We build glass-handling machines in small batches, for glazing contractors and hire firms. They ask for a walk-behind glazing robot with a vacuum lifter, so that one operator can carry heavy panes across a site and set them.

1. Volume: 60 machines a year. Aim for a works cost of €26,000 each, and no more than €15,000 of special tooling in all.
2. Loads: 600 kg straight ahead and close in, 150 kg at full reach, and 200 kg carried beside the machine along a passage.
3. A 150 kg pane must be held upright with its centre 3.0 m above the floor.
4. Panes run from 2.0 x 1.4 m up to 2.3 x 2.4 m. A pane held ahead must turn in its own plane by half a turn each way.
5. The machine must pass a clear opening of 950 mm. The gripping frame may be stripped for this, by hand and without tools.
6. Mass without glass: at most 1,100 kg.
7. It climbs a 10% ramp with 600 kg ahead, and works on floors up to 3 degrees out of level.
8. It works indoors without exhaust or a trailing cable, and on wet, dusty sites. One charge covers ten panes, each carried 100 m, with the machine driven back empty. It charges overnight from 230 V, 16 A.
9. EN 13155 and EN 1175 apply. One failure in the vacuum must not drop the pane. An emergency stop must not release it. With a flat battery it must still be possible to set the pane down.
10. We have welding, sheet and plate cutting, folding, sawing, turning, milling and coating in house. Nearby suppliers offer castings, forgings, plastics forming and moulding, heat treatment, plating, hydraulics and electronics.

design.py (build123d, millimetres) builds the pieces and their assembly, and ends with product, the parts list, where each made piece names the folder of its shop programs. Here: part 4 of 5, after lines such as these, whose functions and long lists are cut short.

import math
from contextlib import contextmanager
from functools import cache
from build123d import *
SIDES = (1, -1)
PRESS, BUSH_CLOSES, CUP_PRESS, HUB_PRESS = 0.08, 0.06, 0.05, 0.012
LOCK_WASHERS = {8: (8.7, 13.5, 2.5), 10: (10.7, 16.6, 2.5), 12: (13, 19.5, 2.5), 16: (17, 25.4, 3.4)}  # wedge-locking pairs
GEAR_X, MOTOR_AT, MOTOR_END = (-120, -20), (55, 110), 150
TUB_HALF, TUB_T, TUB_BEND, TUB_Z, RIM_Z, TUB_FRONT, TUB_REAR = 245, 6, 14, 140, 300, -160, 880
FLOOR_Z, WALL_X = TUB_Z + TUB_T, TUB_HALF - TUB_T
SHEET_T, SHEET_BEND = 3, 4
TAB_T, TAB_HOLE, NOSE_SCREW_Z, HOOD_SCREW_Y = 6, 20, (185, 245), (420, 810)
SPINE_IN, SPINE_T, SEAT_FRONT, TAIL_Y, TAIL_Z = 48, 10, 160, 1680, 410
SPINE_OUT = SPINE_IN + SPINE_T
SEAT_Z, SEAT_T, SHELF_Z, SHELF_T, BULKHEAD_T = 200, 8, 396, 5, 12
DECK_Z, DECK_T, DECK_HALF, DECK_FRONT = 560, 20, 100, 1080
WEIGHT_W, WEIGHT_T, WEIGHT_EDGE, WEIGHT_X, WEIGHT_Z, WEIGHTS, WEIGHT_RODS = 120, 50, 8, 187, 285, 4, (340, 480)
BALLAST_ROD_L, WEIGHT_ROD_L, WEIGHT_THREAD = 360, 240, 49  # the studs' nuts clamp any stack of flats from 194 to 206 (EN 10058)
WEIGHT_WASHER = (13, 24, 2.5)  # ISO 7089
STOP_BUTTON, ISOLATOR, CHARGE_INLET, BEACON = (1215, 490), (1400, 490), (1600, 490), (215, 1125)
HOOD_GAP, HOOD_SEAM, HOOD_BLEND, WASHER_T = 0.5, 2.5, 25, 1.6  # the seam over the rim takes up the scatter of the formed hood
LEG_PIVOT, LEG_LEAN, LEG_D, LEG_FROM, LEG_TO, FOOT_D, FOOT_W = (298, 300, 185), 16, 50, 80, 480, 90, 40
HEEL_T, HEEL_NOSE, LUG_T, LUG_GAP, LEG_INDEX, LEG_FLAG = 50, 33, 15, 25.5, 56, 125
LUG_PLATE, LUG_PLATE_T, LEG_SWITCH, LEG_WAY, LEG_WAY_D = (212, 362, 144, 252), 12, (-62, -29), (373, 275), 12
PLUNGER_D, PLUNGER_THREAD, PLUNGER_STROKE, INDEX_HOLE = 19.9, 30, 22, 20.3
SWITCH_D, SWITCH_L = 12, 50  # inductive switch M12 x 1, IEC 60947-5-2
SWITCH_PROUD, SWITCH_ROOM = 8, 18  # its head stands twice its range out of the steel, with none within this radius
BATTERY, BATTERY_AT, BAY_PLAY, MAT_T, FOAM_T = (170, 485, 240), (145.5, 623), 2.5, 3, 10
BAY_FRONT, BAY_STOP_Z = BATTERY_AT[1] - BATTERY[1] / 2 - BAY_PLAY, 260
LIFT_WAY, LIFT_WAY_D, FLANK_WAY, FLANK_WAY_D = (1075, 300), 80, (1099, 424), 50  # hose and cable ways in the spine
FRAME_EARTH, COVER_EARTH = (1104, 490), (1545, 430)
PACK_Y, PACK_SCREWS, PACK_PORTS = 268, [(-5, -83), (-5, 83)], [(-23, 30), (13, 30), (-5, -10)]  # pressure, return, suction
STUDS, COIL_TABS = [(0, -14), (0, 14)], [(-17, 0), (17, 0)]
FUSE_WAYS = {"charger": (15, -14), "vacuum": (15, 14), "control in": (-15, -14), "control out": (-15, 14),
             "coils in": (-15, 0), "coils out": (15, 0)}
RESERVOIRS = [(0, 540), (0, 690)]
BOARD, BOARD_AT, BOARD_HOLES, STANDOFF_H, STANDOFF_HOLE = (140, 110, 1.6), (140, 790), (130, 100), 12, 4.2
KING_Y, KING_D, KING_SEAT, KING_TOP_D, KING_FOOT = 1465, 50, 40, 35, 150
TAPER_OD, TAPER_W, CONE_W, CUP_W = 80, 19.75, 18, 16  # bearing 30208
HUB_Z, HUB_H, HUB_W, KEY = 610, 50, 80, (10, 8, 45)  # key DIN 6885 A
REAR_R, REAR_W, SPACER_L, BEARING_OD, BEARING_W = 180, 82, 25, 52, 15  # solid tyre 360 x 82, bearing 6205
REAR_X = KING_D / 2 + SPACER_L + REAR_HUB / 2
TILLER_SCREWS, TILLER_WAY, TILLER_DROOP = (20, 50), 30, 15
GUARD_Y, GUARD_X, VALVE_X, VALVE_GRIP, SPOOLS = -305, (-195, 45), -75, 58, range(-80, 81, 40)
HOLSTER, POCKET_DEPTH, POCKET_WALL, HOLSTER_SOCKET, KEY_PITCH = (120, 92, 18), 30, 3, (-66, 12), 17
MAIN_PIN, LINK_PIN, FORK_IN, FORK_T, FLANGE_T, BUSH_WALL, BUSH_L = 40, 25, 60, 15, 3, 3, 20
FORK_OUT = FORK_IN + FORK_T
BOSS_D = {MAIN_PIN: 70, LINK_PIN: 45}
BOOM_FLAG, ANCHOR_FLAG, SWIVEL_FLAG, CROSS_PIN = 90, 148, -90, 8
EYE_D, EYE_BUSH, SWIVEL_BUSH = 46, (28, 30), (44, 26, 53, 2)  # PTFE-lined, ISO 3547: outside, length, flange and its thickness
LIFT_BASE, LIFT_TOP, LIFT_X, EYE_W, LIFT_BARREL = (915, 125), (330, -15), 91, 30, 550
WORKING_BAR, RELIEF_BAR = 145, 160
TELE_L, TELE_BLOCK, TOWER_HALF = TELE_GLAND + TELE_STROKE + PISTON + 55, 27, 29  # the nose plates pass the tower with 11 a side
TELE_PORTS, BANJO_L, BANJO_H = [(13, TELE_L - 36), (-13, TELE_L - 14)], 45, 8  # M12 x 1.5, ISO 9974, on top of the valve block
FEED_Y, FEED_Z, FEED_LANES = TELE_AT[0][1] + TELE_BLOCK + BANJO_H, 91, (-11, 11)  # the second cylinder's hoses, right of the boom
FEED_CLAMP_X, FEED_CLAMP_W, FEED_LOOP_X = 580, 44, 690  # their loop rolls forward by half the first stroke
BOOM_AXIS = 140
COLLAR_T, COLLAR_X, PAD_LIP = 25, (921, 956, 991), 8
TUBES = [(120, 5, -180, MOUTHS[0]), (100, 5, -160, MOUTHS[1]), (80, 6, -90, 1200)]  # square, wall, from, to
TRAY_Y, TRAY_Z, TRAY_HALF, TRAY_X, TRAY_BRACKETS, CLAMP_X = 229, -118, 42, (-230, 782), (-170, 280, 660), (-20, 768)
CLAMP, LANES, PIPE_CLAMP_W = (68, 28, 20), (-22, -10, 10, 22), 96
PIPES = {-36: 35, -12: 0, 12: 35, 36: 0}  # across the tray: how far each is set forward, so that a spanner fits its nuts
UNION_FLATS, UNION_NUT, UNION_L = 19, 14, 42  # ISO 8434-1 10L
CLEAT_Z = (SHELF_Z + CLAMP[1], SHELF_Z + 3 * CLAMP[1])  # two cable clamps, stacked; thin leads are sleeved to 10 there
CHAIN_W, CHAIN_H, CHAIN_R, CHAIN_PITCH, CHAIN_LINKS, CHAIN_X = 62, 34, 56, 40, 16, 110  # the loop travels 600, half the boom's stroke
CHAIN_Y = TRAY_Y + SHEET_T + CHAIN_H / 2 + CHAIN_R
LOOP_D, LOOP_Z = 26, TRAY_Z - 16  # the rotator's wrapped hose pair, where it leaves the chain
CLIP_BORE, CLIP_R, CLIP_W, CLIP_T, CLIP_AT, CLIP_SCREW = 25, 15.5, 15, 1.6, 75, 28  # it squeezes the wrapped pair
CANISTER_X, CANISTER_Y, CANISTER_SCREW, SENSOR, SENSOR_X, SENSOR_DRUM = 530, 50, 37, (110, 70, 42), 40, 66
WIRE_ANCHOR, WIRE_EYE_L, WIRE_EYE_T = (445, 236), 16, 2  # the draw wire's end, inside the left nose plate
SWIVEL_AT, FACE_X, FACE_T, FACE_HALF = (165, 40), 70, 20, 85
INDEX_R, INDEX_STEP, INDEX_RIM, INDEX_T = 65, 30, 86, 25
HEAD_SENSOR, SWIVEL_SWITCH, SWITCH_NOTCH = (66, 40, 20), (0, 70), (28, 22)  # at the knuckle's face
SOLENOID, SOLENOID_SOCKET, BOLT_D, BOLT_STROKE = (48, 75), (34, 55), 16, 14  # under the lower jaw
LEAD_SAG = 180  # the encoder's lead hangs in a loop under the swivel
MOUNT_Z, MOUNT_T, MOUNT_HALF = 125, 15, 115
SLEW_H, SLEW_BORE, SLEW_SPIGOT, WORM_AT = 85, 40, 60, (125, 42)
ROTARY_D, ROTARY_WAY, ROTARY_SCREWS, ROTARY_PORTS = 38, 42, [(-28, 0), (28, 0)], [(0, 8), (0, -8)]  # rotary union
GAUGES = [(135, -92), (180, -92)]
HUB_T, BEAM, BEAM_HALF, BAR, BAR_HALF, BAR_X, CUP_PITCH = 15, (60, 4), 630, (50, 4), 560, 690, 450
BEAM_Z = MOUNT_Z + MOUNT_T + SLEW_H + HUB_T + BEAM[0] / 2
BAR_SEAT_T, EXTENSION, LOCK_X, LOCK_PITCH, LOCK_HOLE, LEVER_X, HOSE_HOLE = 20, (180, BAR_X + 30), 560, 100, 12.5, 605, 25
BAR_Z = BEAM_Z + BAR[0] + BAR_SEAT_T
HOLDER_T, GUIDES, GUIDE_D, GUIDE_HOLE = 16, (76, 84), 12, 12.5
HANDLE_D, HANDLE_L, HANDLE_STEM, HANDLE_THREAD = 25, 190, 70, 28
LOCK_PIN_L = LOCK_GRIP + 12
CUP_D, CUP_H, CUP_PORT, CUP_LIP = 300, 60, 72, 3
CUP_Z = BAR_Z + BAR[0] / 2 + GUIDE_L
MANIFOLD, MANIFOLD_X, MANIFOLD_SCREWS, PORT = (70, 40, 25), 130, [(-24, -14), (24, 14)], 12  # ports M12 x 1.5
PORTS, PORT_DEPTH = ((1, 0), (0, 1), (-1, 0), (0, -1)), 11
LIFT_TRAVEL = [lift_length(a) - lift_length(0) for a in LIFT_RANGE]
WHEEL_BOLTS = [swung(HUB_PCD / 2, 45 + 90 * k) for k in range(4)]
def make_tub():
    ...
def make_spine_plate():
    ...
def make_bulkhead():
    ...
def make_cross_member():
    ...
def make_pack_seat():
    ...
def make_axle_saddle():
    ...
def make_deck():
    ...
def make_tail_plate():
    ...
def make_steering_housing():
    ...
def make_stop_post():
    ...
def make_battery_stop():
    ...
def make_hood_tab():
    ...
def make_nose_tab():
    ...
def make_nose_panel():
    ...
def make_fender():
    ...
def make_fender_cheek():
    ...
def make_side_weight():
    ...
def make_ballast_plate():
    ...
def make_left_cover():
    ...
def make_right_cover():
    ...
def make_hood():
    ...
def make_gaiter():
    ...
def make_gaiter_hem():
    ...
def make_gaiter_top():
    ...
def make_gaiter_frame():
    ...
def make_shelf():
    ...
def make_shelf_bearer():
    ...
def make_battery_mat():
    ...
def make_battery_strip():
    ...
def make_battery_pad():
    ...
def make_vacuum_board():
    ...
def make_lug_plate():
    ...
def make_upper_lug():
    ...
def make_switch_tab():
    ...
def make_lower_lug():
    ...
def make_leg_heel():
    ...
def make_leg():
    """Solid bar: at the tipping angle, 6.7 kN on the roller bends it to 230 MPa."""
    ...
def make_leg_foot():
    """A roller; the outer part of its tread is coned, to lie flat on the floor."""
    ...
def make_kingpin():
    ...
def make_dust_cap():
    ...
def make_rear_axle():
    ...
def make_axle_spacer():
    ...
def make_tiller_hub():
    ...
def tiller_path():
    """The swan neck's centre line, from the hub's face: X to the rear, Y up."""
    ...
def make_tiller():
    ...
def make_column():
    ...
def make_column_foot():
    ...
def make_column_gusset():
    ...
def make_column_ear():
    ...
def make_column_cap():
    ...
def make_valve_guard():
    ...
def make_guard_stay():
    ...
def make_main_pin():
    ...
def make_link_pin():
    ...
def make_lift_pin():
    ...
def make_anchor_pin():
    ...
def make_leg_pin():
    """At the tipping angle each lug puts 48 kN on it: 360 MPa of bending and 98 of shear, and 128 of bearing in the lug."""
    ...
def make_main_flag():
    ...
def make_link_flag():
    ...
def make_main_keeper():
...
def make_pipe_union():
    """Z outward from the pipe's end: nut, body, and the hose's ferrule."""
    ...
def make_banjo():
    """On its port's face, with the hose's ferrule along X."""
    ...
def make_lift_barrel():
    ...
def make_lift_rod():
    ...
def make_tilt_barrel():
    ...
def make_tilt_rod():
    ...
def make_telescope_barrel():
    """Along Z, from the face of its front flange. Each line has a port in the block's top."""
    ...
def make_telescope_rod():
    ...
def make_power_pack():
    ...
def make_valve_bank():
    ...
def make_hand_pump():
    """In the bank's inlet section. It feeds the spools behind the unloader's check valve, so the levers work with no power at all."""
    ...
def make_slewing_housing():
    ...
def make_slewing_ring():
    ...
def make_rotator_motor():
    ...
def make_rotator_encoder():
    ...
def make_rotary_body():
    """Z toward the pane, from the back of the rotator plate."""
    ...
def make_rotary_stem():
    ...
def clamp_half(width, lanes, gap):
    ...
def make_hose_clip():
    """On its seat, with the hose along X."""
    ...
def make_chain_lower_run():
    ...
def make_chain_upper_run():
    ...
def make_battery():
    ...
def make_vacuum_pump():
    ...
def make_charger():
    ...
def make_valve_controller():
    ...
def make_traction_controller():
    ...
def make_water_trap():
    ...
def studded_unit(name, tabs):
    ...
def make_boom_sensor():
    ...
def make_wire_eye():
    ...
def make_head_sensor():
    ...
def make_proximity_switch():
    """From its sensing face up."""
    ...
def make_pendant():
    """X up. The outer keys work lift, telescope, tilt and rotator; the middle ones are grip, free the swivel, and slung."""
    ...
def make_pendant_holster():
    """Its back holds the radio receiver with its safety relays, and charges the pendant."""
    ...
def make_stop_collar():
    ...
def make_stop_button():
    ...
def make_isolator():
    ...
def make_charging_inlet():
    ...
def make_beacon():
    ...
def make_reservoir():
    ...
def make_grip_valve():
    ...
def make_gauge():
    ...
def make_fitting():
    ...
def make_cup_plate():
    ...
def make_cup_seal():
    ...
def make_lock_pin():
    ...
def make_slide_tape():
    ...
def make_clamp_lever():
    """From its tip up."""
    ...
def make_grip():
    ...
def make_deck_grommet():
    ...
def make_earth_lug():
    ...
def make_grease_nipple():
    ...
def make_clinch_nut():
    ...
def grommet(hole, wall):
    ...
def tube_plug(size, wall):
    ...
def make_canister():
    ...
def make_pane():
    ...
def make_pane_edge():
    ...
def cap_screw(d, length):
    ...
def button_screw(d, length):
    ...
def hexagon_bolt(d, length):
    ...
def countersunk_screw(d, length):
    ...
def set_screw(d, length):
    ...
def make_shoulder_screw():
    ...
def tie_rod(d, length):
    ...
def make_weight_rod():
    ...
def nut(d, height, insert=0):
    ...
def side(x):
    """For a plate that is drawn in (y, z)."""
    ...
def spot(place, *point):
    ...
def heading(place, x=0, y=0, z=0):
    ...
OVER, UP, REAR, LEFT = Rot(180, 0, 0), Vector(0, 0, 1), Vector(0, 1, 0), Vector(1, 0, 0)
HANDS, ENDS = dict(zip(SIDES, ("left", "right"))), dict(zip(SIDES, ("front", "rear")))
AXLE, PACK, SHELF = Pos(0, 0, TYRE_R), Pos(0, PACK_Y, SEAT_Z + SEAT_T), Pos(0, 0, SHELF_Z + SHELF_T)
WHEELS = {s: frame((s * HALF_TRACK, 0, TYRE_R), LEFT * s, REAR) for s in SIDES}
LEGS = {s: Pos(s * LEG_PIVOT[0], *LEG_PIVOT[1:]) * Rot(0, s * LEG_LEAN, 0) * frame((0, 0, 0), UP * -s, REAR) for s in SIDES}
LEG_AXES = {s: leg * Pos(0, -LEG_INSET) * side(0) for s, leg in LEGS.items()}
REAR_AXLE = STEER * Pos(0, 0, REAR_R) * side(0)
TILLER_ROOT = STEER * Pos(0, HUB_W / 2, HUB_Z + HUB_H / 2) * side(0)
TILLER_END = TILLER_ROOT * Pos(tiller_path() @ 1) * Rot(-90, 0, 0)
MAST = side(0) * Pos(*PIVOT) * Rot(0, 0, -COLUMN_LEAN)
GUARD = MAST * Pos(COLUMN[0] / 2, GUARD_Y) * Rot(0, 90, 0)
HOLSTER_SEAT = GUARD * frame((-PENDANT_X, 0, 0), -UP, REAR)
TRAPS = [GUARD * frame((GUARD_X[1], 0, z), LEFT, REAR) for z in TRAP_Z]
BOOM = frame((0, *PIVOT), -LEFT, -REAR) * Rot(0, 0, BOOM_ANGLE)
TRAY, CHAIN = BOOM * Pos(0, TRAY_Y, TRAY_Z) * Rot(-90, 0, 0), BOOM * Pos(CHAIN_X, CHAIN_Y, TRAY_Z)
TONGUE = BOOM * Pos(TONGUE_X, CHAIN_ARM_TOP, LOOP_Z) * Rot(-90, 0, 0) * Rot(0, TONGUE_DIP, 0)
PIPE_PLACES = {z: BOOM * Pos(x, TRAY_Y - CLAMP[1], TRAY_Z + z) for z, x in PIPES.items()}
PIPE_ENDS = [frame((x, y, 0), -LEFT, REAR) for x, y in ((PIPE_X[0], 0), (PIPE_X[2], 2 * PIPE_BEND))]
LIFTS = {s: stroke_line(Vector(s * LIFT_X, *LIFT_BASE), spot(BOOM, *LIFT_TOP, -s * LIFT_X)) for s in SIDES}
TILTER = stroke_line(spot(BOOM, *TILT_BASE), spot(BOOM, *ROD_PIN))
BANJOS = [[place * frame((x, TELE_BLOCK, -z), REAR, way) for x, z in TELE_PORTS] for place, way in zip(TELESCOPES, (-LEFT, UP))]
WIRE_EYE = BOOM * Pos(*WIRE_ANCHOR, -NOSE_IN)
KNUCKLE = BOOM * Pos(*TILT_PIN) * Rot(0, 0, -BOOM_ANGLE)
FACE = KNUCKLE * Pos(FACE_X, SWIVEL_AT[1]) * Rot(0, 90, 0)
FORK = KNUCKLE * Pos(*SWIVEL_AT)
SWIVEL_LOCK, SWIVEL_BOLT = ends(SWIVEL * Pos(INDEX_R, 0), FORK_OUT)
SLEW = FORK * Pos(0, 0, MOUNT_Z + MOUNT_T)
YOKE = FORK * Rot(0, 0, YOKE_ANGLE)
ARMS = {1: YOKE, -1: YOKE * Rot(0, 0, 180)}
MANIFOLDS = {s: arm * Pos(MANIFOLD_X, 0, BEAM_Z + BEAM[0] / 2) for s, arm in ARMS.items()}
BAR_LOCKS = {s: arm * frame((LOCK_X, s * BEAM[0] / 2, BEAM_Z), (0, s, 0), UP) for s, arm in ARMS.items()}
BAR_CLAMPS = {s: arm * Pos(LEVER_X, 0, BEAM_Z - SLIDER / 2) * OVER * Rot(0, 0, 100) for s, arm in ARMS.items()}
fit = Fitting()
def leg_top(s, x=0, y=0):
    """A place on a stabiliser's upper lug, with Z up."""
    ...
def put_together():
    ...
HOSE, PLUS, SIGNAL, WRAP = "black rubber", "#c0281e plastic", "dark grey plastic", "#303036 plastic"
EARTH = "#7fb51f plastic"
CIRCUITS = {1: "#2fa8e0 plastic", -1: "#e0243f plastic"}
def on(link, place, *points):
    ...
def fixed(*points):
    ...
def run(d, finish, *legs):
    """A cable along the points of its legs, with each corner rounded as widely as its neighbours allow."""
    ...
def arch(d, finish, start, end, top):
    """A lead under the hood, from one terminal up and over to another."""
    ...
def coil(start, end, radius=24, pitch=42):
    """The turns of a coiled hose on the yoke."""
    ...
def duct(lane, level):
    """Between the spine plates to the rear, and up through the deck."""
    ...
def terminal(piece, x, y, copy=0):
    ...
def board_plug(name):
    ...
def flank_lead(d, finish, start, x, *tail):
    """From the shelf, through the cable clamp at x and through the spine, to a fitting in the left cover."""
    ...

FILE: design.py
def power_leads():
    y, z = BAY_FRONT + BAY_PLAY + 27, FLOOR_Z + MAT_T + BATTERY[2] - 10
    minus, link_a, link_b, plus = [(s * BATTERY_AT[0] + t * 50, y, z) for s in (-1, 1) for t in (-1, 1)]
    cover_lug, frame_lug = [(y + 16, z) for y, z in (COVER_EARTH, FRAME_EARTH)]
    live, neck_x = terminal("Contactor", 0, -14), TUB_HALF + SHEET_T - 30
    return [
        arch(10, PLUS, link_a, link_b, 420),
        arch(10, PLUS, plus, terminal("Fuse block", 0, -14), 470),
        arch(10, HOSE, minus, terminal("Traction controller", 35, -20), 500),
        flank_lead(10, PLUS, terminal("Fuse block", 0, 14), LANES[0], (200, 1260, 411), (190, *ISOLATOR), (neck_x, *ISOLATOR)),
        flank_lead(10, PLUS, terminal("Contactor", 0, 14), LANES[1], (200, 1250, 422), (190, *ISOLATOR), (neck_x, *ISOLATOR)),
        arch(10, PLUS, live, terminal("Traction controller", -35, 60), 495),
        run(10, PLUS, fixed(live, (*live[:2], 510), (-30, 440, 488), (-140, PACK_Y, 445), (-140, PACK_Y, 403))),
        arch(10, HOSE, minus, (-195, PACK_Y, 365), 420),
        *[run(8, HOSE, fixed(terminal("Traction controller", x - 85, -65), (x + 50, 485, 485), (x - 10, 300, 445),
                             (x, 160, 415), (x, 120, 392), (x, 100, 390))) for x in (45, 70, 95)],
        flank_lead(10, SIGNAL, terminal("Charger", 54, 30), LANES[2], (192, 1300, 520), (192, *CHARGE_INLET), (neck_x, *CHARGE_INLET)),
        arch(7, PLUS, terminal("Charger", 54, -30), terminal("Fuse block", *FUSE_WAYS["charger"]), 515),
        run(3, EARTH, fixed((neck_x, *CHARGE_INLET), (200, *CHARGE_INLET), (200, *cover_lug), (TUB_HALF - 1, *cover_lug))),
        run(3, EARTH, fixed((neck_x, *CHARGE_INLET), (186, *CHARGE_INLET), (186, 1100, 505), (100, 1100, 490), (SPINE_OUT + 1, *frame_lug))),
        *[arch(5, HOSE, end, terminal("Traction controller", 35, -20), 508)  # returns to B-
          for end in (terminal("Charger", 54, 0), terminal("Valve controller", -30, 8), board_plug("supply"))],
    ]


def signal_leads():
    socket, neck_x = terminal("Traction controller", 20, 62), TUB_HALF + SHEET_T - 30
    pins = [terminal("Valve controller", x, 0) for x in range(-40, 41, 10)]
    trunks = [fixed(pin, (*pin[:2], CLEAT_Z[1]), (x, 840 - 10 * k, CLEAT_Z[1]), (x, 1000, CLEAT_Z[1])) + duct(k, 0)
              for k, (pin, x) in enumerate(zip(pins[5:], LANES))]
    neck = tiller_path()
    return [
        run(5, SIGNAL, fixed(socket, (*socket[:2], 480), (160, 330, 450), (168, 150, 415),
                             (168, 80, 385), (168, MOTOR_AT[0], 370))),  # brake and speed sensor
        arch(5, SIGNAL, pins[0], socket, 525),  # CAN and enable
        arch(4, SIGNAL, terminal("Charger", -66, 30), terminal("Valve controller", -10, -8), 490),  # drive inhibit
        arch(5, PLUS, terminal("Contactor", 0, 14), terminal("Fuse block", *FUSE_WAYS["control in"]), 495),
        arch(5, PLUS, terminal("Fuse block", *FUSE_WAYS["control out"]), pins[1], 505),
        arch(4, SIGNAL, pins[3], terminal("Contactor", *COIL_TABS[0]), 500),
        run(4, SIGNAL, fixed(pins[2], (*pins[2][:2], 470), (-205, 660, 470), (-205, 400, 455), (-160, PACK_Y, 403))),  # pump start
        arch(5, PLUS, terminal("Contactor", 0, -14), terminal("Fuse block", *FUSE_WAYS["coils in"]), 488),
        arch(5, PLUS, terminal("Fuse block", *FUSE_WAYS["coils out"]), terminal("Valve controller", -10, 8), 520),
        *[flank_lead(3, SIGNAL, end, LANES[3] + dx, (192, *STOP_BUTTON), (neck_x, *STOP_BUTTON))  # the stop chain, out and back
          for end, dx in ((terminal("Valve controller", 30, 8), -3.5), (terminal("Contactor", *COIL_TABS[1]), -0.5))],
        *[run(4, SIGNAL, fixed(pin, (*pin[:2], 474), (s * 41, 850, 474), (s * 41, 960, 460), (s * 30, 1060, 322), (s * LIFT_X, 1060, 322)),
              on(f"{HANDS[s]} lift barrel", LIFTS[s][0], (0, 95, 208), (0, 70, 208)))  # each lift cylinder's pressure
          for s, pin in zip(SIDES, (terminal("Valve controller", 0, -8), pins[4]))],
        run(5, SIGNAL, trunks[0], on("chassis", MAST, (70, -410, -58), (55, -250, -58), (45, -50, -95)),
            on("boom", BOOM, (-80, 110, 85), (-110, 222, 80), (SENSOR_X - 90, 220, 0), (SENSOR_X - 41, 220, 0))),
        run(7, SIGNAL, trunks[1], on("chassis", GUARD, (5, -75, 95), (5, -17, 95))),  # the spools' coils
        run(6, SIGNAL, trunks[2], fixed((10, 1400, 690)), on("steering", TILLER_ROOT, (-HUB_W / 2, 75, 0), (TILLER_WAY - 12, 60, 0)),
            on("steering", TILLER_ROOT, (TILLER_WAY + 3, -6, 0), *[neck @ t for t in (0.15, 0.23, 0.31, 0.5, 0.64, 0.72, 0.8, 0.87)]),
            on("steering", TILLER_END, (-65, 0, 0))),
        run(7, SIGNAL, trunks[3], on("chassis", HOLSTER_SEAT, *[(HOLSTER_SOCKET[0] - gap, 0, HOLSTER_SOCKET[1]) for gap in (45, 0)])),
        arch(5, PLUS, terminal("Fuse block", *FUSE_WAYS["vacuum"]), board_plug("supply"), 462),
        *[arch(5, SIGNAL, board_plug(f"pump {c}"), terminal("Vacuum pump", 30, 0, k), 513 + 6 * k) for k, c in enumerate("AB")],
        *[arch(4, SIGNAL, board_plug(f"valve {c}"), tuple(spot(SHELF, x + 11, y + 22, 62)), 485) for c, (x, y) in zip("AB", RESERVOIRS)],
        arch(6, SIGNAL, board_plug("control"), terminal("Valve controller", -20, 8), 535),  # key, warning, and each circuit's "hold" and "free"
        *[arch(4, SIGNAL, terminal("Valve controller", 10 * k - 40, -8), tuple(spot(SHELF, x, y - 20, 72)), 497)  # grip and release
          for k, (x, y) in enumerate(RESERVOIRS)],
        flank_lead(4, SIGNAL, board_plug("beacon"), LANES[3] + 3, (*BEACON, 495), (*BEACON, DECK_Z - 25)),
    ]


def chain_way(z, radius=CHAIN_R):
    """Through the chain; its loop travels with the middle boom."""
    length = CHAIN_LINKS * CHAIN_PITCH
    return (on("boom", CHAIN, (length - 20, -radius, z))
            + on("middle boom", CHAIN, (-radius, -radius, z), (-radius, radius, z))
            + on("inner boom", CHAIN, (length + 40, radius, z), (length + 70, radius, z)))


def boom_way(lane, z, radius):
    """From the right of the boom pin, over the outer boom and along it, and back over the pipes' unions into the chain."""
    edge, turn = -33 - 9 * lane, 910 - 12 * lane
    return (on("boom", BOOM, (-100, 110, 88 + 9 * lane), (-160 - 9 * lane, 212, 88), (-160 - 9 * lane, 206, edge), (810, 206, edge),
               (turn, 208, -69), (turn, 278, -69), (825, 274, TRAY_Z + z), (780, CHAIN_Y - radius, TRAY_Z + z)) + chain_way(z, radius))


def limiter_leads():
    """To the stabilisers' switches, and from the boom sensor on to the head."""
    (y, z), socket, leads = LEG_WAY, terminal("Valve controller", 20, -8), []
    for s in SIDES:
        top = leg_top(s, *LEG_SWITCH) * Pos(0, 0, SWITCH_L - TAB_T - SWITCH_PROUD)
        leads.append(run(4, SIGNAL, on("chassis", top, (0, 0, 0), (0, 0, 22)),
                         fixed((s * 280, y, z), (3 * s - 5, y, z), (3 * s - 5, y, 480), (3 * s - 45, 470, 500), (3 * s - 45, 740, 500),
                               (*socket[:2], 500), socket)))
    half, deep, (reach, height) = HEAD_SENSOR[1] / 2, -HEAD_SENSOR[2] / 2, SOLENOID_SOCKET
    return leads + [
        run(5, SIGNAL, on("boom", BOOM, (SENSOR_X + 41, 214, -30), (SENSOR_X + 120, 206, -33)), boom_way(0, 0, CHAIN_R + 2)[3:],
            on("inner boom", BOOM, (950, 335, -105), (1120, 70, -100)), on("knuckle", KNUCKLE, (-75, 95, -95), (-60, 100, -12)),
            on("knuckle", FACE, (12, half + 35, deep), (12, half, deep))),
        run(4, SIGNAL, on("knuckle", FACE, (*SWIVEL_SWITCH, FACE_T + SWITCH_PROUD - SWITCH_L), (*SWIVEL_SWITCH, -42),
                          (0, 10, -42), (0, 10, -HEAD_SENSOR[2]))),
        run(5, SIGNAL, on("knuckle", FACE, (12, -half, deep), (12, -FORK_OUT - height, deep)),
            on("fork", SWIVEL_BOLT, (-INDEX_R - 10, 0, height), (-reach, 0, height))),
        run(5, SIGNAL, on("knuckle", FACE, (0, -half, deep), (0, -LEAD_SAG, deep)),
            on("fork", FORK, (0, -LEAD_SAG, 0), (60, -LEAD_SAG, 100)), on("fork", SLEW, *[(WORM_AT[0], y, WORM_AT[1]) for y in (-LEAD_SAG, -112)])),
    ]

def hydraulic_hoses():
    hoses = []
    for lane, x, port in zip((0, 3), (-36, 36), PACK_PORTS):  # pressure and return
        hoses.append(run(13, HOSE, on("chassis", PACK, (*port, 192), (*port, 245)),
                         fixed((x, 430, 445), (x, 700, 445), (20 * lane - 30, 810, 520), (20 * lane - 30, 1000, 520)),
                         duct(lane, 1), on("chassis", GUARD, (15 - 45 * lane, -115, 25), (15 - 45 * lane, -48, 25))))
    hoses.append(run(10, HOSE, on("chassis", PACK, (*PACK_PORTS[2], 192), (*PACK_PORTS[2], 228)),  # the hand pump's suction
                     fixed((-5, 360, 432), (-36, 450, 428), (-36, 745, 428), (0, 800, 480), (0, 840, 534), (0, 1000, 534)),
                     duct(1.5, 1), on("chassis", GUARD, (-15, -125, 36), (VALVE_X + SPOOLS[0], -100, 25), (VALVE_X + SPOOLS[0], -48, 25))))
    for lane in range(4):
        s, z = (-1, 1)[lane // 2], 165 + 25 * (lane in (0, 3))
        hoses.append(run(10, HOSE, on(f"{HANDS[s]} lift barrel", LIFTS[s][0], (0, 70, z), (0, 130, z)),
                         fixed((20 * lane - 30, LIFT_WAY[0] + 20, 122 + z), (20 * lane - 30, 1250, 475)),
                         duct(lane, 2), on("chassis", GUARD, (-30 * lane, -85, 48), (-30 * lane, -48, 48))))
    for (z, pipe), lane in zip(PIPE_PLACES.items(), LANES):  # they leave the levers forward, and bend at the boom pin
        x, (rear, ahead) = TRAY_Z + z, [pipe * end for end in PIPE_ENDS]
        hoses.append(run(10, "#8f939c rubber", on("chassis", GUARD, (x, 48, 12), (x, 155 + z, 12), (TRAY_Z + lane, 260, -80)),
                         on("boom", BOOM, (-60, 70, TRAY_Z + lane), (-235, 115, x)),
                         on("boom", rear, (0, 0, 125 + PIPES[z]), (0, 0, UNION_L))))
        hoses.append(run(9, HOSE, on("boom", ahead, (0, 0, UNION_L), (0, 0, UNION_L + 12)),
                         on("boom", CHAIN, (CHAIN_LINKS * CHAIN_PITCH + 2, -CHAIN_R, lane)), chain_way(lane)))
    first = COLLAR_X[0] - TELE_L
    for s in SIDES:  # to the first telescope cylinder's valve block
        hoses.append(run(10, HOSE, on("chassis", GUARD, (25 + 7 * s, 48, 12), (25 + 7 * s, 170, 12), (75 + 7 * s, 215, 12), (112 + 7 * s, 260, -80)),
                         on("boom", BOOM, (-70, 110, 112 + 7 * s), (-70, 262, 90 + 7 * s), (first - 70, 240, 25 + 10 * s), (first, 240, 10 * s))))
    for start, end, lane in zip(*BANJOS, FEED_LANES):
        high, low, z = BOOM_AXIS + FEED_Y, BOOM_AXIS + TELE_BLOCK + BANJO_H, FEED_Z + lane
        hoses.append(run(10, HOSE, on("boom", start, (BANJO_L, 0, BANJO_H), (z + start.position.X, 0, BANJO_H)),
                         on("boom", BOOM, (FEED_CLAMP_X, high, z)), on("middle boom", BOOM, (FEED_LOOP_X, high, z), (FEED_LOOP_X, low, z)),
                         on("middle boom", end, (BANJO_L + 60, 0, BANJO_H), (BANJO_L, 0, BANJO_H))))
    return hoses + [
        run(16, WRAP, on("inner boom", BOOM, (830, 361, TRAY_Z + 16), (940, 375, -105), (995, 450, -105), (950, 535, -95),
                         (780, 620, -110), (730, 590, -70), (770, 560, -20)),
            on("tilt barrel", TILTER[0], (5, 135, 460), (0, 88, 460))),
        # The rotator's service loop, for tilt and swivel: it hangs free from the clip on the chain arm to the motor's ferrules on the fork.
        # Its arch over the motor is raised, so that the pair bends no tighter than three diameters
        run(LOOP_D, WRAP, on("inner boom", BOOM, (830, 363, LOOP_Z)), on("inner boom", TONGUE, (-11, 0, CLIP_R), (190, 0, CLIP_R)),
            on("inner boom", BOOM, (1265, 85, -165)), on("knuckle", KNUCKLE, (240, -30, -255)),
            on("fork", FORK, (80, 255, 15), (105, 290, 105), (WORM_AT[0], 232, 182), (WORM_AT[0], 180, 182))),
    ]


def vacuum_hoses():
    hoses = [run(28, WRAP, on("inner boom", BOOM, (830, 363, TRAY_Z), (920, 363, -135), (1110, 205, -135)),
                 on("knuckle", KNUCKLE, (20, 60, -135), (190, -40, -125)),
                 on("fork", FORK, (70, -200, -110), (135, -292, -65), (225, -295, 20), (255, -200, 100),
                    (GAUGES[1][0] + 15, GAUGES[1][1] - 15, MOUNT_Z - 15)))]
    length, width, height = MANIFOLD
    for k, (s, finish) in enumerate(CIRCUITS.items()):
        x, y = RESERVOIRS[k]
        hoses.append(arch(8, finish, terminal("Vacuum pump", 45, 18, k), tuple(spot(SHELF, x - 15, y + 4, 36)), 526))
        hoses.append(run(8, finish, on("chassis", SHELF, (x, y + 40, 18), (x, y + 80, 18), (x, y + 80, 123)), fixed((20 * k - 10, 1000, 524)),
                         duct(1 + k, 1), on("chassis", TRAPS[k], (-95, 0, 18), (-16, 0, 18))))
        hoses.append(run(8, finish, on("chassis", TRAPS[k], (16, 0, 18), (90, 0, 18)), on("chassis", MAST, (30, -50, -98 - 9 * k)),
                         boom_way(1 + k, 5 * s, CHAIN_R - 9)))
        inlet = on("yoke", MANIFOLDS[s], (length / 2 + 50, 0, 62), (length / 2 + 50, 0, height / 2), (length / 2 + 20, 0, height / 2))
        (gauge_x, gauge_y), way = GAUGES[k], ROTARY_PORTS[k]
        hoses.append(run(8, finish, on("fork", FORK, (gauge_x, gauge_y + 11, MOUNT_Z - 8), (gauge_x, way[1], 100), (70, way[1], 55), (*way, 55),
                                       (*way, MOUNT_Z - 30))))
        hoses.append(run(8, finish, on("yoke", YOKE, (*way, MOUNT_Z + 93), (0, 5 * s, BEAM_Z - 30), (0, 5 * s, BEAM_Z + 92)), inlet))
        for port, arm, row in (((0, 1), s, 1), ((0, -1), s, -1), ((-1, 0), -s, 0)):
            mouth = spot(MANIFOLDS[s], port[0] * (length / 2 + 20), port[1] * (width / 2 + 20), height / 2)
            cup = ARMS[arm] * Pos(BAR_X - CUP_PORT, row * CUP_PITCH, CUP_Z - 22)
            start = spot(MANIFOLDS[s], 20, 85 * row, 20) if row else spot(ARMS[arm], 90, -58 * arm, BAR_Z - 10)
            end = spot(cup, -45, -30 * row or -50 * arm, -45)
            hoses.append(run(8, finish, [("yoke", mouth), ("yoke", mouth + heading(MANIFOLDS[s], *port) * 24)], coil(start, end, pitch=42 if row else 30),
                             on("yoke", cup, (0, 0, -35), (0, 0, 0))))
    return hoses


def harness():
    wire = run(1.5, "stainless steel", on("boom", BOOM, (SENSOR_X, WIRE_ANCHOR[1], -SENSOR_DRUM / 2)),
               on("inner boom", WIRE_EYE, (-WIRE_EYE_L, 0, WIRE_EYE_T / 2)))
    return power_leads() + signal_leads() + limiter_leads() + hydraulic_hoses() + vacuum_hoses() + [wire]


# ---------------------------------------------------------------- the product's data

S355, S235 = "structural steel S355", "mild steel S235"
RED, BLACK, SLATE, GREY, ZINC = "#f00a38 paint", "#1d1d21 paint", "#5b5e68 paint", "#9d9992 paint", "zinc steel"
STANDARDS = {"Screw": "ISO4762", "Button screw": "ISO7380", "Pan screw": "ISO7045", "Bolt": "ISO4017",
             "Countersunk screw": "ISO10642", "Set screw": "ISO4026"}
TRANSAXLE = "transaxle 24 V 1500 W, AC motor with speed sensor and spring brake, gearbox 55:1 with differential"
SLEWING_DRIVE = "slewing drive, worm gearbox 62:1, with 32 cc orbital hydraulic motor and absolute encoder 24 V 1 W"
ROTARY_UNION = "two-way rotary union for vacuum, 8 mm hose"
FRONT_WHEEL = "foam-filled turf wheel 16 x 6.50-8, 10 ply, rated 7.5 kN at walking pace"
REAR_WHEEL = "wheel 360 x 82 with solid polyurethane tyre on an 8 inch steel rim, rated 12 kN at walking pace"
LIFT_RAM = "hydraulic cylinder 50/30 x 443 with counterbalance valve and pressure transducer"
TELE_RAM = "hydraulic cylinder 40/25 x 600 with double holding valve and through ports"
TILT_RAM = "hydraulic cylinder 70/35 x 383 with double holding valve"
CABLE_CHAIN, VACUUM_CUP = "cable chain 56 x 28, R56", "vacuum cup 300 with G1/4 coupling"
PLUNGER = "spring indexing plunger M30 x 1.5, hardened pin 20"
LOCK_SOLENOID = "locking solenoid actuator 24 V 30 W, M30 x 1.5, spring-extended bolt 16 x 14 with position contact"
TILLER_HEAD = "tiller head 24 V with throttle, key, sprung belly switch and emergency stop"
VALVE_BANK = "proportional valve bank 24 V 30 W: unloader, emergency hand pump 8 cc, and four monitored spools with hand levers"
RADIO_PENDANT = "cordless radio handset, IEC 62745, with emergency stop"
TAPER_BEARING, STOP_SWITCH = "tapered roller bearing 30208", "emergency stop button 24 V 6 A with yellow plate"
GLASS = "insulating glass pane 2310 x 2360, 6/16/6"
LOCKS = {"swivel bolt": BOLT_STROKE, **dict.fromkeys(("swivel lock", "left leg lock", "right leg lock"), PLUNGER_STROKE)}


def made(material, finish, *names, **more):
    return {name: {"folder": name.lower().replace(" ", "_"), "material": material, "finish": finish, **more} for name in names}


def bought(name, material, finish, grams, threads=(), **more):
    return {"bought": name, "material": material, "finish": finish, "grams": grams, **({"threads": threads} if threads else {}), **more}


def threads(d, z0, z1, points=((0, 0),), male=False, pitch=None):
    pitch = pitch or {8: 1.25, 10: 1.5, 12: 1.75, 16: 2}[d]
    return [{"male": male, "d": d, "pitch": pitch, "from": [x, y, z0], "to": [x, y, z1]} for x, y in points]


def neck(length):
    return threads(22, 0, -length, male=True, pitch=1.5)


def joint(name, kind, on, moves, place, way=None, **more):
    """A hinge about, or a slide along, a place's Z or the way given."""
    axis = heading(place, z=1) if way is None else way
    return {"name": name, "type": kind, "on": on, "moves": moves, "at": list(place.position), "axis": list(axis), **more}


def stops(name, limits, *between):
    return [{"joint": name, "at": at, "between": list(between)} for at in limits]


def drive(name, fixed, moving, rated, peak, speed):
    return {"joint": name, "by": [fixed, moving], "rated": rated, "peak": peak, "speed": speed, "brake": True}


def ram(name, pieces, area, lever, speed):
    """A cylinder's drive, from its working area in mm2 and its lever as drawn, in mm; 5% is lost in the seals."""
    return drive(name, *pieces, *(round(0.95 * bar / 10 * area * lever / 1000, -2) for bar in (WORKING_BAR, RELIEF_BAR)), speed)


def lever(length):
    return abs(length(0.5) - length(-0.5)) / math.radians(1)


def disc(d):
    return math.pi * d**2 / 4


def bar_joints(s, which, k):
    """A cup bar is pinned at 0, 100 or 200 out, and its lever takes up the play; unpinned, it pulls right out."""
    lock, clamp = f"{which} bar lock", f"{which} bar clamp"
    return [
        joint(lock, "slide", "yoke", lock, BAR_LOCKS[s], range=[0, LOCK_PIN_L + 5], comes_out=True),
        joint(clamp, "screw", "yoke", clamp, BAR_CLAMPS[s], range=[0, 9 * 360], pitch=1.5, comes_out=True),
        joint(f"{which} bar", "slide", "yoke", f"{which} bar", ARMS[s] * Pos(LOCK_X, 0, BEAM_Z) * side(0), range=[0, BEAM_HALF - EXTENSION[0] + 5],
              comes_out=True, after={lock: LOCK_PIN_L + 5, clamp: 360}, holds_by=[f"Lock pin-{k}", f"Extension-{k}"]),
    ]


def side_joints(s, hand, k):
    """Wheels, stabiliser and lift cylinder of one side; k numbers its copies."""
    return [
        joint(f"{hand} drive", "hinge", "chassis", f"{hand} wheel", WHEELS[s], LEFT),
        joint(f"{hand} rear wheel", "hinge", "steering", f"{hand} rear wheel", REAR_AXLE * Pos(0, 0, s * REAR_X)),
        joint(f"{hand} leg lock", "slide", "chassis", f"{hand} leg lock", leg_top(s, y=LEG_INDEX), range=[0, PLUNGER_STROKE]),
        joint(f"{hand} leg", "hinge", "chassis", f"{hand} leg", LEGS[s], range=[0, 90], after={f"{hand} leg lock": PLUNGER_STROKE},
              holds_by=[f"Plunger pin-{k}", f"Leg heel-{k}"]),
        joint(f"{hand} roller", "hinge", f"{hand} leg", f"{hand} roller", LEG_AXES[s] * Pos(0, 0, LEG_TO + FOOT_W / 2)),
        joint(f"{hand} lift barrel", "hinge", "chassis", f"{hand} lift barrel", LIFTS[s][0], LEFT, range=[-10, 10]),
        joint(f"{hand} lift rod", "slide", f"{hand} lift barrel", f"{hand} lift rod", LIFTS[s][0], range=LIFT_TRAVEL),
    ]


if __name__ == "__main__":
    put_together()
    assembly = Compound(children=[
        *fit.copies("Tub", make_tub()),  # Tub
        *fit.copies("Axle saddle", make_axle_saddle()),  # Axle saddle
        *fit.copies("Battery stop", make_battery_stop()),  # Battery stop
        *fit.copies("Cross member", make_cross_member()),  # Cross member
        *fit.copies("Spine plate", make_spine_plate()),  # Spine plate
        *fit.copies("Lift sleeve", make_lift_sleeve()),  # Lift sleeve
        *fit.copies("Shelf bearer", make_shelf_bearer()),  # Shelf bearer
        *fit.copies("Bulkhead", make_bulkhead()),  # Bulkhead
        *fit.copies("Pack seat", make_pack_seat()),  # Pack seat
        *fit.copies("Deck", make_deck()),  # Deck
        *fit.copies("Steering housing", make_steering_housing()),  # Steering housing
        *fit.copies("Tail plate", make_tail_plate()),  # Tail plate
        *fit.copies("Stop post", make_stop_post()),  # Stop post
        *fit.copies("Hood tab", make_hood_tab()),  # Hood tab
        *fit.copies("Nose tab", make_nose_tab()),  # Nose tab
        *fit.copies("Lug plate", make_lug_plate()),  # Lug plate
        *fit.copies("Lower lug", make_lower_lug()),  # Lower lug
        *fit.copies("Upper lug", make_upper_lug()),  # Upper lug
        *fit.copies("Switch tab", make_switch_tab()),  # Switch tab
        *fit.copies("Hose grommet", grommet(LIFT_WAY_D, SPINE_T)),  # Hose grommet
        *fit.copies("Leg grommet", grommet(LEG_WAY_D, TUB_T)),  # Leg grommet
        *fit.copies("Cable grommet", grommet(FLANK_WAY_D, SPINE_T)),  # Cable grommet
        *fit.copies("Deck grommet", make_deck_grommet()),  # Deck grommet
        *fit.copies("Earth lug", make_earth_lug()),  # Earth lug
        *fit.copies("Button screw M6x10", button_screw(6, 10)),  # Button screw M6x10
        *fit.copies("Transaxle", make_transaxle()),  # Transaxle
        *fit.copies("Drive motor", make_drive_motor()),  # Drive motor
        *fit.copies("Drive brake", make_drive_brake()),  # Drive brake
        *fit.copies("Half shaft", make_half_shaft()),  # Half shaft
        *fit.copies("Lock washer M12", plain_ring(*LOCK_WASHERS[12])),  # Lock washer M12
        *fit.copies("Screw M12x40", cap_screw(12, 40)),  # Screw M12x40
        *fit.copies("Fender cheek", make_fender_cheek()),  # Fender cheek
        *fit.copies("Fender", make_fender()),  # Fender
        *fit.copies("Button screw M8x20", button_screw(8, 20)),  # Button screw M8x20
        *fit.copies("Lock nut M8", nut(8, 6.8, 2.4)),  # Lock nut M8
        *fit.copies("Front rim", make_front_rim()),  # Front rim
        *fit.copies("Front tyre", make_front_tyre()),  # Front tyre
        *fit.copies("Bolt M12x20", hexagon_bolt(12, 20)),  # Bolt M12x20
        *fit.copies("Bearing cup", make_bearing_cup()),  # Bearing cup
        *fit.copies("Bearing cone", make_bearing_cone()),  # Bearing cone
        *fit.copies("Shaft seal", plain_ring(KING_D, TAPER_OD, 8)),  # Shaft seal
        *fit.copies("Kingpin", make_kingpin()),  # Kingpin
        *fit.copies("Felt ring", plain_ring(84, 94, 2)),  # Felt ring
        *fit.copies("Dust cap", make_dust_cap()),  # Dust cap
        *fit.copies("Locknut", make_locknut()),  # Locknut
        *fit.copies("Key", make_key()),  # Key
        *fit.copies("Rear axle", make_rear_axle()),  # Rear axle
        *fit.copies("Set screw M8x16", set_screw(8, 16)),  # Set screw M8x16
        *fit.copies("Axle spacer", make_axle_spacer()),  # Axle spacer
        *fit.copies("Rear rim", make_rear_rim()),  # Rear rim
        *fit.copies("Rear tyre", make_rear_tyre()),  # Rear tyre
        *fit.copies("Bearing outer ring", plain_ring(33.7, BEARING_OD, BEARING_W)),  # Bearing outer ring
        *fit.copies("Bearing inner ring", plain_ring(LINK_PIN, 33.6, BEARING_W)),  # Bearing inner ring
        *fit.copies("Link keeper", make_link_keeper()),  # Link keeper
        *fit.copies("Lock washer M8", plain_ring(*LOCK_WASHERS[8])),  # Lock washer M8
        *fit.copies("Bolt M8x20", hexagon_bolt(8, 20)),  # Bolt M8x20
        *fit.copies("Leg heel", make_leg_heel()),  # Leg heel
        *fit.copies("Leg", make_leg()),  # Leg
        *fit.copies("Leg foot", make_leg_foot()),  # Leg foot
        *fit.copies("Leg pin", make_leg_pin()),  # Leg pin
        *fit.copies("Lock nut M16", nut(16, 14.8, 4.8)),  # Lock nut M16
        *fit.copies("Plunger body", make_plunger_body()),  # Plunger body
        *fit.copies("Plunger pin", make_plunger_pin()),  # Plunger pin
        *fit.copies("Proximity switch", make_proximity_switch()),  # Proximity switch
        *fit.copies("Thin nut M12", nut(SWITCH_D, 6)),  # Thin nut M12
        *fit.copies("Lift barrel", make_lift_barrel()),  # Lift barrel
        *fit.copies("Lift rod", make_lift_rod()),  # Lift rod
        *fit.copies("Lift pin", make_lift_pin()),  # Lift pin
        *fit.copies("Eye bush", plain_ring(LINK_PIN, EYE_BUSH[0] + CUP_PRESS, EYE_BUSH[1])),  # Eye bush
        *fit.copies("Cross pin", plain_ring(5, CROSS_PIN + PRESS, BOSS_D[LINK_PIN])),  # Cross pin
        *fit.copies("Side weight", make_side_weight()),  # Side weight
        *fit.copies("Weight rod", make_weight_rod()),  # Weight rod
        *fit.copies("Washer M12", plain_ring(*WEIGHT_WASHER)),  # Washer M12
        *fit.copies("Lock nut M12", nut(12, 10.8, 3.6)),  # Lock nut M12
        *fit.copies("Ballast rod", tie_rod(16, BALLAST_ROD_L)),  # Ballast rod
        *fit.copies("Ballast plate", make_ballast_plate()),  # Ballast plate
        *fit.copies("Battery mat", make_battery_mat()),  # Battery mat
        *fit.copies("Battery strip", make_battery_strip()),  # Battery strip
        *fit.copies("Battery", make_battery()),  # Battery
        *fit.copies("Power pack", make_power_pack()),  # Power pack
        *fit.copies("Screw M8x16", cap_screw(8, 16)),  # Screw M8x16
        *fit.copies("Shelf", make_shelf()),  # Shelf
        *fit.copies("Battery pad", make_battery_pad()),  # Battery pad
        *fit.copies("Standoff", plain_ring(3, STANDOFF_HOLE, STANDOFF_H)),  # Standoff
        *fit.copies("Vacuum board", make_vacuum_board()),  # Vacuum board
        *fit.copies("Pan screw M3x6", button_screw(3, 6)),  # Pan screw M3x6
        *fit.copies("Reservoir", make_reservoir()),  # Reservoir
        *fit.copies("Grip valve", make_grip_valve()),  # Grip valve
        *fit.copies("Vacuum pump", make_vacuum_pump()),  # Vacuum pump
        *fit.copies("Screw M5x10", cap_screw(5, 10)),  # Screw M5x10
        *fit.copies("Charger", make_charger()),  # Charger
        *fit.copies("Valve controller", make_valve_controller()),  # Valve controller
        *fit.copies("Traction controller", make_traction_controller()),  # Traction controller
        *fit.copies("Contactor", studded_unit("Contactor", COIL_TABS)),  # Contactor
        *fit.copies("Fuse block", studded_unit("Fuse block", FUSE_WAYS.values())),  # Fuse block
        *fit.copies("Water trap", make_water_trap()),  # Water trap
        *fit.copies("Button screw M6x16", button_screw(6, 16)),  # Button screw M6x16
        *fit.copies("Cable clamp", clamp_half(CLAMP[0], LANES, 0)),  # Cable clamp
        *fit.copies("Screw M6x120", cap_screw(6, 120)),  # Screw M6x120
        *fit.copies("Nose panel", make_nose_panel()),  # Nose panel
        *fit.copies("Hood", make_hood()),  # Hood
        *fit.copies("Washer M6", plain_ring(6.4, 12, WASHER_T)),  # Washer M6
        *fit.copies("Button screw M6x12", button_screw(6, 12)),  # Button screw M6x12
        *fit.copies("Gaiter hem", make_gaiter_hem()),  # Gaiter hem
        *fit.copies("Gaiter", make_gaiter()),  # Gaiter
        *fit.copies("Gaiter top", make_gaiter_top()),  # Gaiter top
        *fit.copies("Gaiter frame", make_gaiter_frame()),  # Gaiter frame
        *fit.copies("Right cover", make_right_cover()),  # Right cover
        *fit.copies("Left cover", make_left_cover()),  # Left cover
        *fit.copies("Stop collar", make_stop_collar()),  # Stop collar
        *fit.copies("Stop button", make_stop_button()),  # Stop button
        *fit.copies("Isolator", make_isolator()),  # Isolator
        *fit.copies("Charging inlet", make_charging_inlet()),  # Charging inlet
        *fit.copies("Beacon", make_beacon()),  # Beacon
        *fit.copies("Lock nut M6", nut(6, 5.2, 1.8)),  # Lock nut M6
        *fit.copies("Panel nut", nut(22, 6)),  # Panel nut
        *fit.copies("Button screw M10x16", button_screw(10, 16)),  # Button screw M10x16
        *fit.copies("Tiller hub", make_tiller_hub()),  # Tiller hub
        *fit.copies("Tiller", make_tiller()),  # Tiller
        *fit.copies("Grommet", grommet(HOSE_HOLE, BEAM[1])),  # Grommet
        *fit.copies("Tiller head", make_tiller_head()),  # Tiller head
        *fit.copies("Throttle", make_throttle()),  # Throttle
        *fit.copies("Switch key", make_switch_key()),  # Switch key
        *fit.copies("Tiller stop", mushroom(40)),  # Tiller stop
        *fit.copies("Belly switch", make_belly_switch()),  # Belly switch
        *fit.copies("Button screw M8x16", button_screw(8, 16)),  # Button screw M8x16
        *fit.copies("Main keeper", make_main_keeper()),  # Main keeper
        *fit.copies("Lock washer M10", plain_ring(*LOCK_WASHERS[10])),  # Lock washer M10
        *fit.copies("Bolt M10x20", hexagon_bolt(10, 20)),  # Bolt M10x20
        *fit.copies("Column foot", make_column_foot()),  # Column foot
        *fit.copies("Column", make_column()),  # Column
        *fit.copies("Column gusset", make_column_gusset()),  # Column gusset
        *fit.copies("Column cap", make_column_cap()),  # Column cap
        *fit.copies("Column ear", make_column_ear()),  # Column ear
        *fit.copies("Main boss", make_main_boss()),  # Main boss
        *fit.copies("Main bush", make_main_bush()),  # Main bush
        *fit.copies("Grease nipple", make_grease_nipple()),  # Grease nipple
        *fit.copies("Lock washer M16", plain_ring(*LOCK_WASHERS[16])),  # Lock washer M16
        *fit.copies("Screw M16x40", cap_screw(16, 40)),  # Screw M16x40
        *fit.copies("Valve guard", make_valve_guard()),  # Valve guard
        *fit.copies("Guard stay", make_guard_stay()),  # Guard stay
        *fit.copies("Clinch nut", make_clinch_nut()),  # Clinch nut
        *fit.copies("Valve bank", make_valve_bank()),  # Valve bank
        *fit.copies("Hand pump", make_hand_pump()),  # Hand pump
        *fit.copies("Screw M8x70", cap_screw(8, 70)),  # Screw M8x70
        *fit.copies("Pendant holster", make_pendant_holster()),  # Pendant holster
        *fit.copies("Pendant", make_pendant()),  # Pendant
        *fit.copies("Pendant stop", mushroom(30)),  # Pendant stop
        *fit.copies("Outer boom", make_outer_boom()),  # Outer boom
        *fit.copies("Outer collar", make_outer_collar()),  # Outer collar
        *fit.copies("Boom cheek", make_boom_cheek()),  # Boom cheek
        *fit.copies("Canister bracket", make_canister_bracket()),  # Canister bracket
        *fit.copies("Tray bracket", make_tray_bracket()),  # Tray bracket
        *fit.copies("Chain tray", make_chain_tray()),  # Chain tray
        *fit.copies("Sensor seat", make_sensor_seat()),  # Sensor seat
        *fit.copies("Hose bracket", make_hose_bracket()),  # Hose bracket
        *fit.copies("Outer pad", make_outer_pad()),  # Outer pad
        *fit.copies("Outer front pad", make_outer_front_pad()),  # Outer front pad
        *fit.copies("Outer pad keeper", make_outer_pad_keeper()),  # Outer pad keeper
        *fit.copies("Middle boom", make_middle_boom()),  # Middle boom
        *fit.copies("Middle collar", make_middle_collar()),  # Middle collar
        *fit.copies("Inner pad", make_inner_pad()),  # Inner pad
        *fit.copies("Inner front pad", make_inner_front_pad()),  # Inner front pad
        *fit.copies("Inner pad keeper", make_inner_pad_keeper()),  # Inner pad keeper
        *fit.copies("Inner boom", make_inner_boom()),  # Inner boom
        *fit.copies("Inner collar", make_inner_collar()),  # Inner collar
        *fit.copies("Nose plate", make_nose_plate()),  # Nose plate
        *fit.copies("Link boss", make_link_boss()),  # Link boss
        *fit.copies("Link bush", make_link_bush()),  # Link bush
        *fit.copies("Countersunk screw M5x10", countersunk_screw(5, 10)),  # Countersunk screw M5x10
        *fit.copies("Telescope barrel", make_telescope_barrel()),  # Telescope barrel
        *fit.copies("Telescope rod", make_telescope_rod()),  # Telescope rod
        *fit.copies("Float bush", make_float_bush()),  # Float bush
        *fit.copies("Screw M8x25", cap_screw(8, 25)),  # Screw M8x25
        *fit.copies("Banjo", make_banjo()),  # Banjo
        *fit.copies("Hose clamp", clamp_half(FEED_CLAMP_W, FEED_LANES, 0)),  # Hose clamp
        *fit.copies("Boom plug", tube_plug(*TUBES[0][:2])),  # Boom plug
        *fit.copies("Boom sensor", make_boom_sensor()),  # Boom sensor
        *fit.copies("Wire eye", make_wire_eye()),  # Wire eye

        *fit.copies("Canister", make_canister()),  # Canister
        *fit.copies("Lock nut M5", nut(5, 4.7, 1.5)),  # Lock nut M5
        *fit.copies("Screw M5x16", cap_screw(5, 16)),  # Screw M5x16
        *fit.copies("Pipe clamp", clamp_half(PIPE_CLAMP_W, PIPES, 0.5)),  # Pipe clamp
        *fit.copies("Boom pipe", make_boom_pipe()),  # Boom pipe
        *fit.copies("Pipe union", make_pipe_union()),  # Pipe union
        *fit.copies("Screw M6x70", cap_screw(6, 70)),  # Screw M6x70
        *fit.copies("Main pin", make_main_pin()),  # Main pin
        *fit.copies("Main flag", make_main_flag()),  # Main flag
        *fit.copies("Link flag", make_link_flag()),  # Link flag
        *fit.copies("Tilt barrel", make_tilt_barrel()),  # Tilt barrel
        *fit.copies("Tilt rod", make_tilt_rod()),  # Tilt rod
        *fit.copies("Anchor pin", make_anchor_pin()),  # Anchor pin
        *fit.copies("Knuckle face", make_knuckle_face()),  # Knuckle face
        *fit.copies("Knuckle cheek", make_knuckle_cheek()),  # Knuckle cheek
        *fit.copies("Index plate", make_index_plate()),  # Index plate
        *fit.copies("Swivel bush", make_swivel_bush()),  # Swivel bush
        *fit.copies("Head sensor", make_head_sensor()),  # Head sensor
        *fit.copies("Link plate", make_link_plate()),  # Link plate
        *fit.copies("Link pin", make_link_pin()),  # Link pin
        *fit.copies("Rocker", make_rocker()),  # Rocker
        *fit.copies("Rotator plate", make_rotator_plate()),  # Rotator plate
        *fit.copies("Fork jaw", make_fork_jaw()),  # Fork jaw
        *fit.copies("Slewing housing", make_slewing_housing()),  # Slewing housing
        *fit.copies("Rotator motor", make_rotator_motor()),  # Rotator motor
        *fit.copies("Slewing ring", make_slewing_ring()),  # Slewing ring
        *fit.copies("Rotator encoder", make_rotator_encoder()),  # Rotator encoder
        *fit.copies("Rotary body", make_rotary_body()),  # Rotary body
        *fit.copies("Rotary stem", make_rotary_stem()),  # Rotary stem
        *fit.copies("Bolt M12x35", hexagon_bolt(12, 35)),  # Bolt M12x35
        *fit.copies("Gauge", make_gauge()),  # Gauge
        *fit.copies("Solenoid body", make_solenoid_body()),  # Solenoid body
        *fit.copies("Solenoid bolt", make_solenoid_bolt()),  # Solenoid bolt
        *fit.copies("Chain lower run", make_chain_lower_run()),  # Chain lower run
        *fit.copies("Chain arm", make_chain_arm()),  # Chain arm
        *fit.copies("Chain upper run", make_chain_upper_run()),  # Chain upper run
        *fit.copies("Hose clip", make_hose_clip()),  # Hose clip
        *fit.copies("Hub plate", make_hub_plate()),  # Hub plate
        *fit.copies("Crossbeam", make_crossbeam()),  # Crossbeam
        *fit.copies("Beam band", make_beam_band()),  # Beam band
        *fit.copies("Weld nut", nut(10, 8)),  # Weld nut
        *fit.copies("Manifold", make_manifold()),  # Manifold
        *fit.copies("Fitting", make_fitting()),  # Fitting
        *fit.copies("Screw M4x30", cap_screw(4, 30)),  # Screw M4x30
        *fit.copies("Extension", make_extension()),  # Extension
        *fit.copies("Slide tape", make_slide_tape()),  # Slide tape
        *fit.copies("Crush sleeve", make_crush_sleeve()),  # Crush sleeve
        *fit.copies("Bar seat", make_bar_seat()),  # Bar seat
        *fit.copies("Bar gusset", make_bar_gusset()),  # Bar gusset
        *fit.copies("Cup bar", make_cup_bar()),  # Cup bar
        *fit.copies("Bar cheek", make_bar_cheek()),  # Bar cheek
        *fit.copies("Bar plug", tube_plug(*BAR)),  # Bar plug
        *fit.copies("Lock pin", make_lock_pin()),  # Lock pin
        *fit.copies("Clamp lever", make_clamp_lever()),  # Clamp lever
        *fit.copies("Cup plate", make_cup_plate()),  # Cup plate
        *fit.copies("Cup seal", make_cup_seal()),  # Cup seal
        *fit.copies("Cup spring", make_cup_spring()),  # Cup spring
        *fit.copies("Cup holder", make_cup_holder()),  # Cup holder
        *fit.copies("Shoulder screw", make_shoulder_screw()),  # Shoulder screw
        *fit.copies("Handle", make_handle()),  # Handle
        *fit.copies("Grip", make_grip()),  # Grip
        *fit.copies("Bolt M16x140", hexagon_bolt(16, 140)),  # Bolt M16x140
        *fit.copies("Bolt M16x70", hexagon_bolt(16, 70)),  # Bolt M16x70
        *fit.copies("Pane", make_pane()),  # Pane
        *fit.copies("Pane edge", make_pane_edge()),  # Pane edge
    ])

    product = {
        "name": "Glazing robot with six-cup vacuum yoke",
        "yearly": 60,
        "pieces": {
            **made(S355, RED, "Tub", "Axle saddle", "Cross member", "Spine plate", "Lift sleeve", "Shelf bearer", "Pack seat", "Deck",
                   "Steering housing", "Tail plate", "Stop post", "Hood tab", "Nose tab", "Battery stop", "Lug plate", "Lower lug", "Upper lug",
                   "Column foot", "Column", "Column gusset", "Column cap", "Column ear", "Main boss", "Outer boom", "Outer collar",
                   "Boom cheek", "Tray bracket", "Sensor seat", "Fender", "Fender cheek", "Switch tab"),
            **made(S235, RED, "Nose panel", "Side weight", "Chain tray", "Canister bracket", "Hose bracket"),
            **made(S355, BLACK, "Tiller hub", "Middle boom", "Middle collar", "Inner boom", "Inner collar", "Nose plate", "Link boss",
                   "Rocker", "Link plate", "Knuckle face", "Knuckle cheek", "Index plate", "Fork jaw", "Rotator plate", "Hub plate",
                   "Crossbeam", "Outer pad keeper", "Inner pad keeper", "Main flag", "Link flag", "Beam band"),
            **made(S235, BLACK, "Ballast plate", "Gaiter frame", "Tiller", "Dust cap", "Chain arm", "Valve guard", "Guard stay"),
            **made(S355, SLATE, "Extension", "Bar seat", "Bar gusset", "Bar cheek", "Cup bar", "Crush sleeve"),
            **made(S235, GREY, "Left cover", "Right cover"),
            **made(S355, GREY, "Leg heel", "Leg"),
            **made(S235, ZINC, "Shelf", "Main keeper", "Link keeper"),
            **made("steel C45", ZINC, "Kingpin", "Axle spacer", "Float bush"),
            **made("alloy steel 42CrMo4", ZINC, "Rear axle"),
            **made("alloy steel 42CrMo4", "chrome", "Main pin", "Link pin", "Lift pin", "Anchor pin", "Leg pin"),
            **made("phosphor bronze", "bronze", "Main bush", "Link bush"),
            **made("acetal (POM)", "dark grey plastic", "Outer pad", "Inner pad", "Outer front pad", "Inner front pad", "Leg foot"),
            **made("stainless steel 304", "stainless steel", "Boom pipe", "Cup spring"),
            **made("aluminium 6061-T6", "aluminium", "Manifold"),
            **made("ABS", "#f00a38 plastic", "Hood"),
            **made("fabric", "black fabric", "Gaiter hem", "Gaiter", "Gaiter top"),
            **made("rubber EPDM", "black rubber", "Battery mat", "Battery strip"),
            **made("foam", "black rubber", "Battery pad"),
            **made("FR4", "green plastic", "Vacuum board"),
            **made(S355, RED, "Bulkhead", threads=threads(12, 0, BULKHEAD_T, [(WEIGHT_X, z) for z in WEIGHT_RODS])),
            **made(S355, BLACK, "Cup holder", threads=threads(16, 0, HOLDER_T)),
            **made("steel C45", ZINC, "Handle", threads=threads(16, -HANDLE_STEM, HANDLE_THREAD - HANDLE_STEM, male=True)),
            "Transaxle": bought(TRANSAXLE, "aluminium", "aluminium", 17000),
            "Drive motor": bought(TRANSAXLE, "steel", BLACK, 13000),
            "Drive brake": bought(TRANSAXLE, "steel", ZINC, 2000),
            "Half shaft": bought(TRANSAXLE, "steel", ZINC, 4500, threads(12, 0, -16, WHEEL_BOLTS)),
            "Front rim": bought(FRONT_WHEEL, "steel", "#b9bdc2 paint", 3500),
            "Front tyre": bought(FRONT_WHEEL, "rubber", "black rubber", 12000),
            "Rear rim": bought(REAR_WHEEL, "steel", "#b9bdc2 paint", 3400),
            "Rear tyre": bought(REAR_WHEEL, "rubber", "black rubber", 5900),
            "Bearing cup": bought(TAPER_BEARING, "steel", "steel", 140),
            "Bearing cone": bought(TAPER_BEARING, "steel", "steel", 290),
            "Shaft seal": bought("shaft seal 50 x 80 x 8", "rubber NBR", "black rubber", 40),
            "Locknut": bought("self-locking bearing nut KM8, M40 x 1.5", "steel", ZINC, 85, threads(KING_SEAT, 0, 9, pitch=1.5)),
            "Key": bought("parallel key DIN 6885 A 10 x 8 x 45", "steel", "steel", 27),
            "Tiller head": bought(TILLER_HEAD, "PA6-GF30", "black plastic", 1600, threads(8, 16, -2, [(-x, 0) for x in TILLER_SCREWS])),
            "Throttle": bought(TILLER_HEAD, "PA6", "#f2b24a plastic", 100),
            "Switch key": bought(TILLER_HEAD, "steel", "nickel", 20),
            "Belly switch": bought(TILLER_HEAD, "PA6", "#f2b24a plastic", 80),
            "Tiller stop": bought(TILLER_HEAD, "PA6", "#d8201c plastic", 30),
            "Plunger body": bought(PLUNGER, "steel", ZINC, 190, threads(PLUNGER_THREAD, 0, -LUG_T, male=True, pitch=1.5)),
            "Plunger pin": bought(PLUNGER, "steel", "blackened steel", 180),
            "Solenoid body": bought(LOCK_SOLENOID, "steel", BLACK, 750, threads(PLUNGER_THREAD, 0, -FORK_T, male=True, pitch=1.5)),
            "Solenoid bolt": bought(LOCK_SOLENOID, "steel", "steel", 160),
            "Lift barrel": bought(LIFT_RAM, "steel", BLACK, 6000),
            "Lift rod": bought(LIFT_RAM, "steel", "chrome", 4800),
            "Telescope barrel": bought(TELE_RAM, "steel", BLACK, 5700, [
                {"male": False, "d": PORT, "pitch": 1.5, "from": [x, TELE_BLOCK, -z], "to": [x, TELE_BLOCK - PORT_DEPTH - 2, -z]} for x, z in TELE_PORTS]),
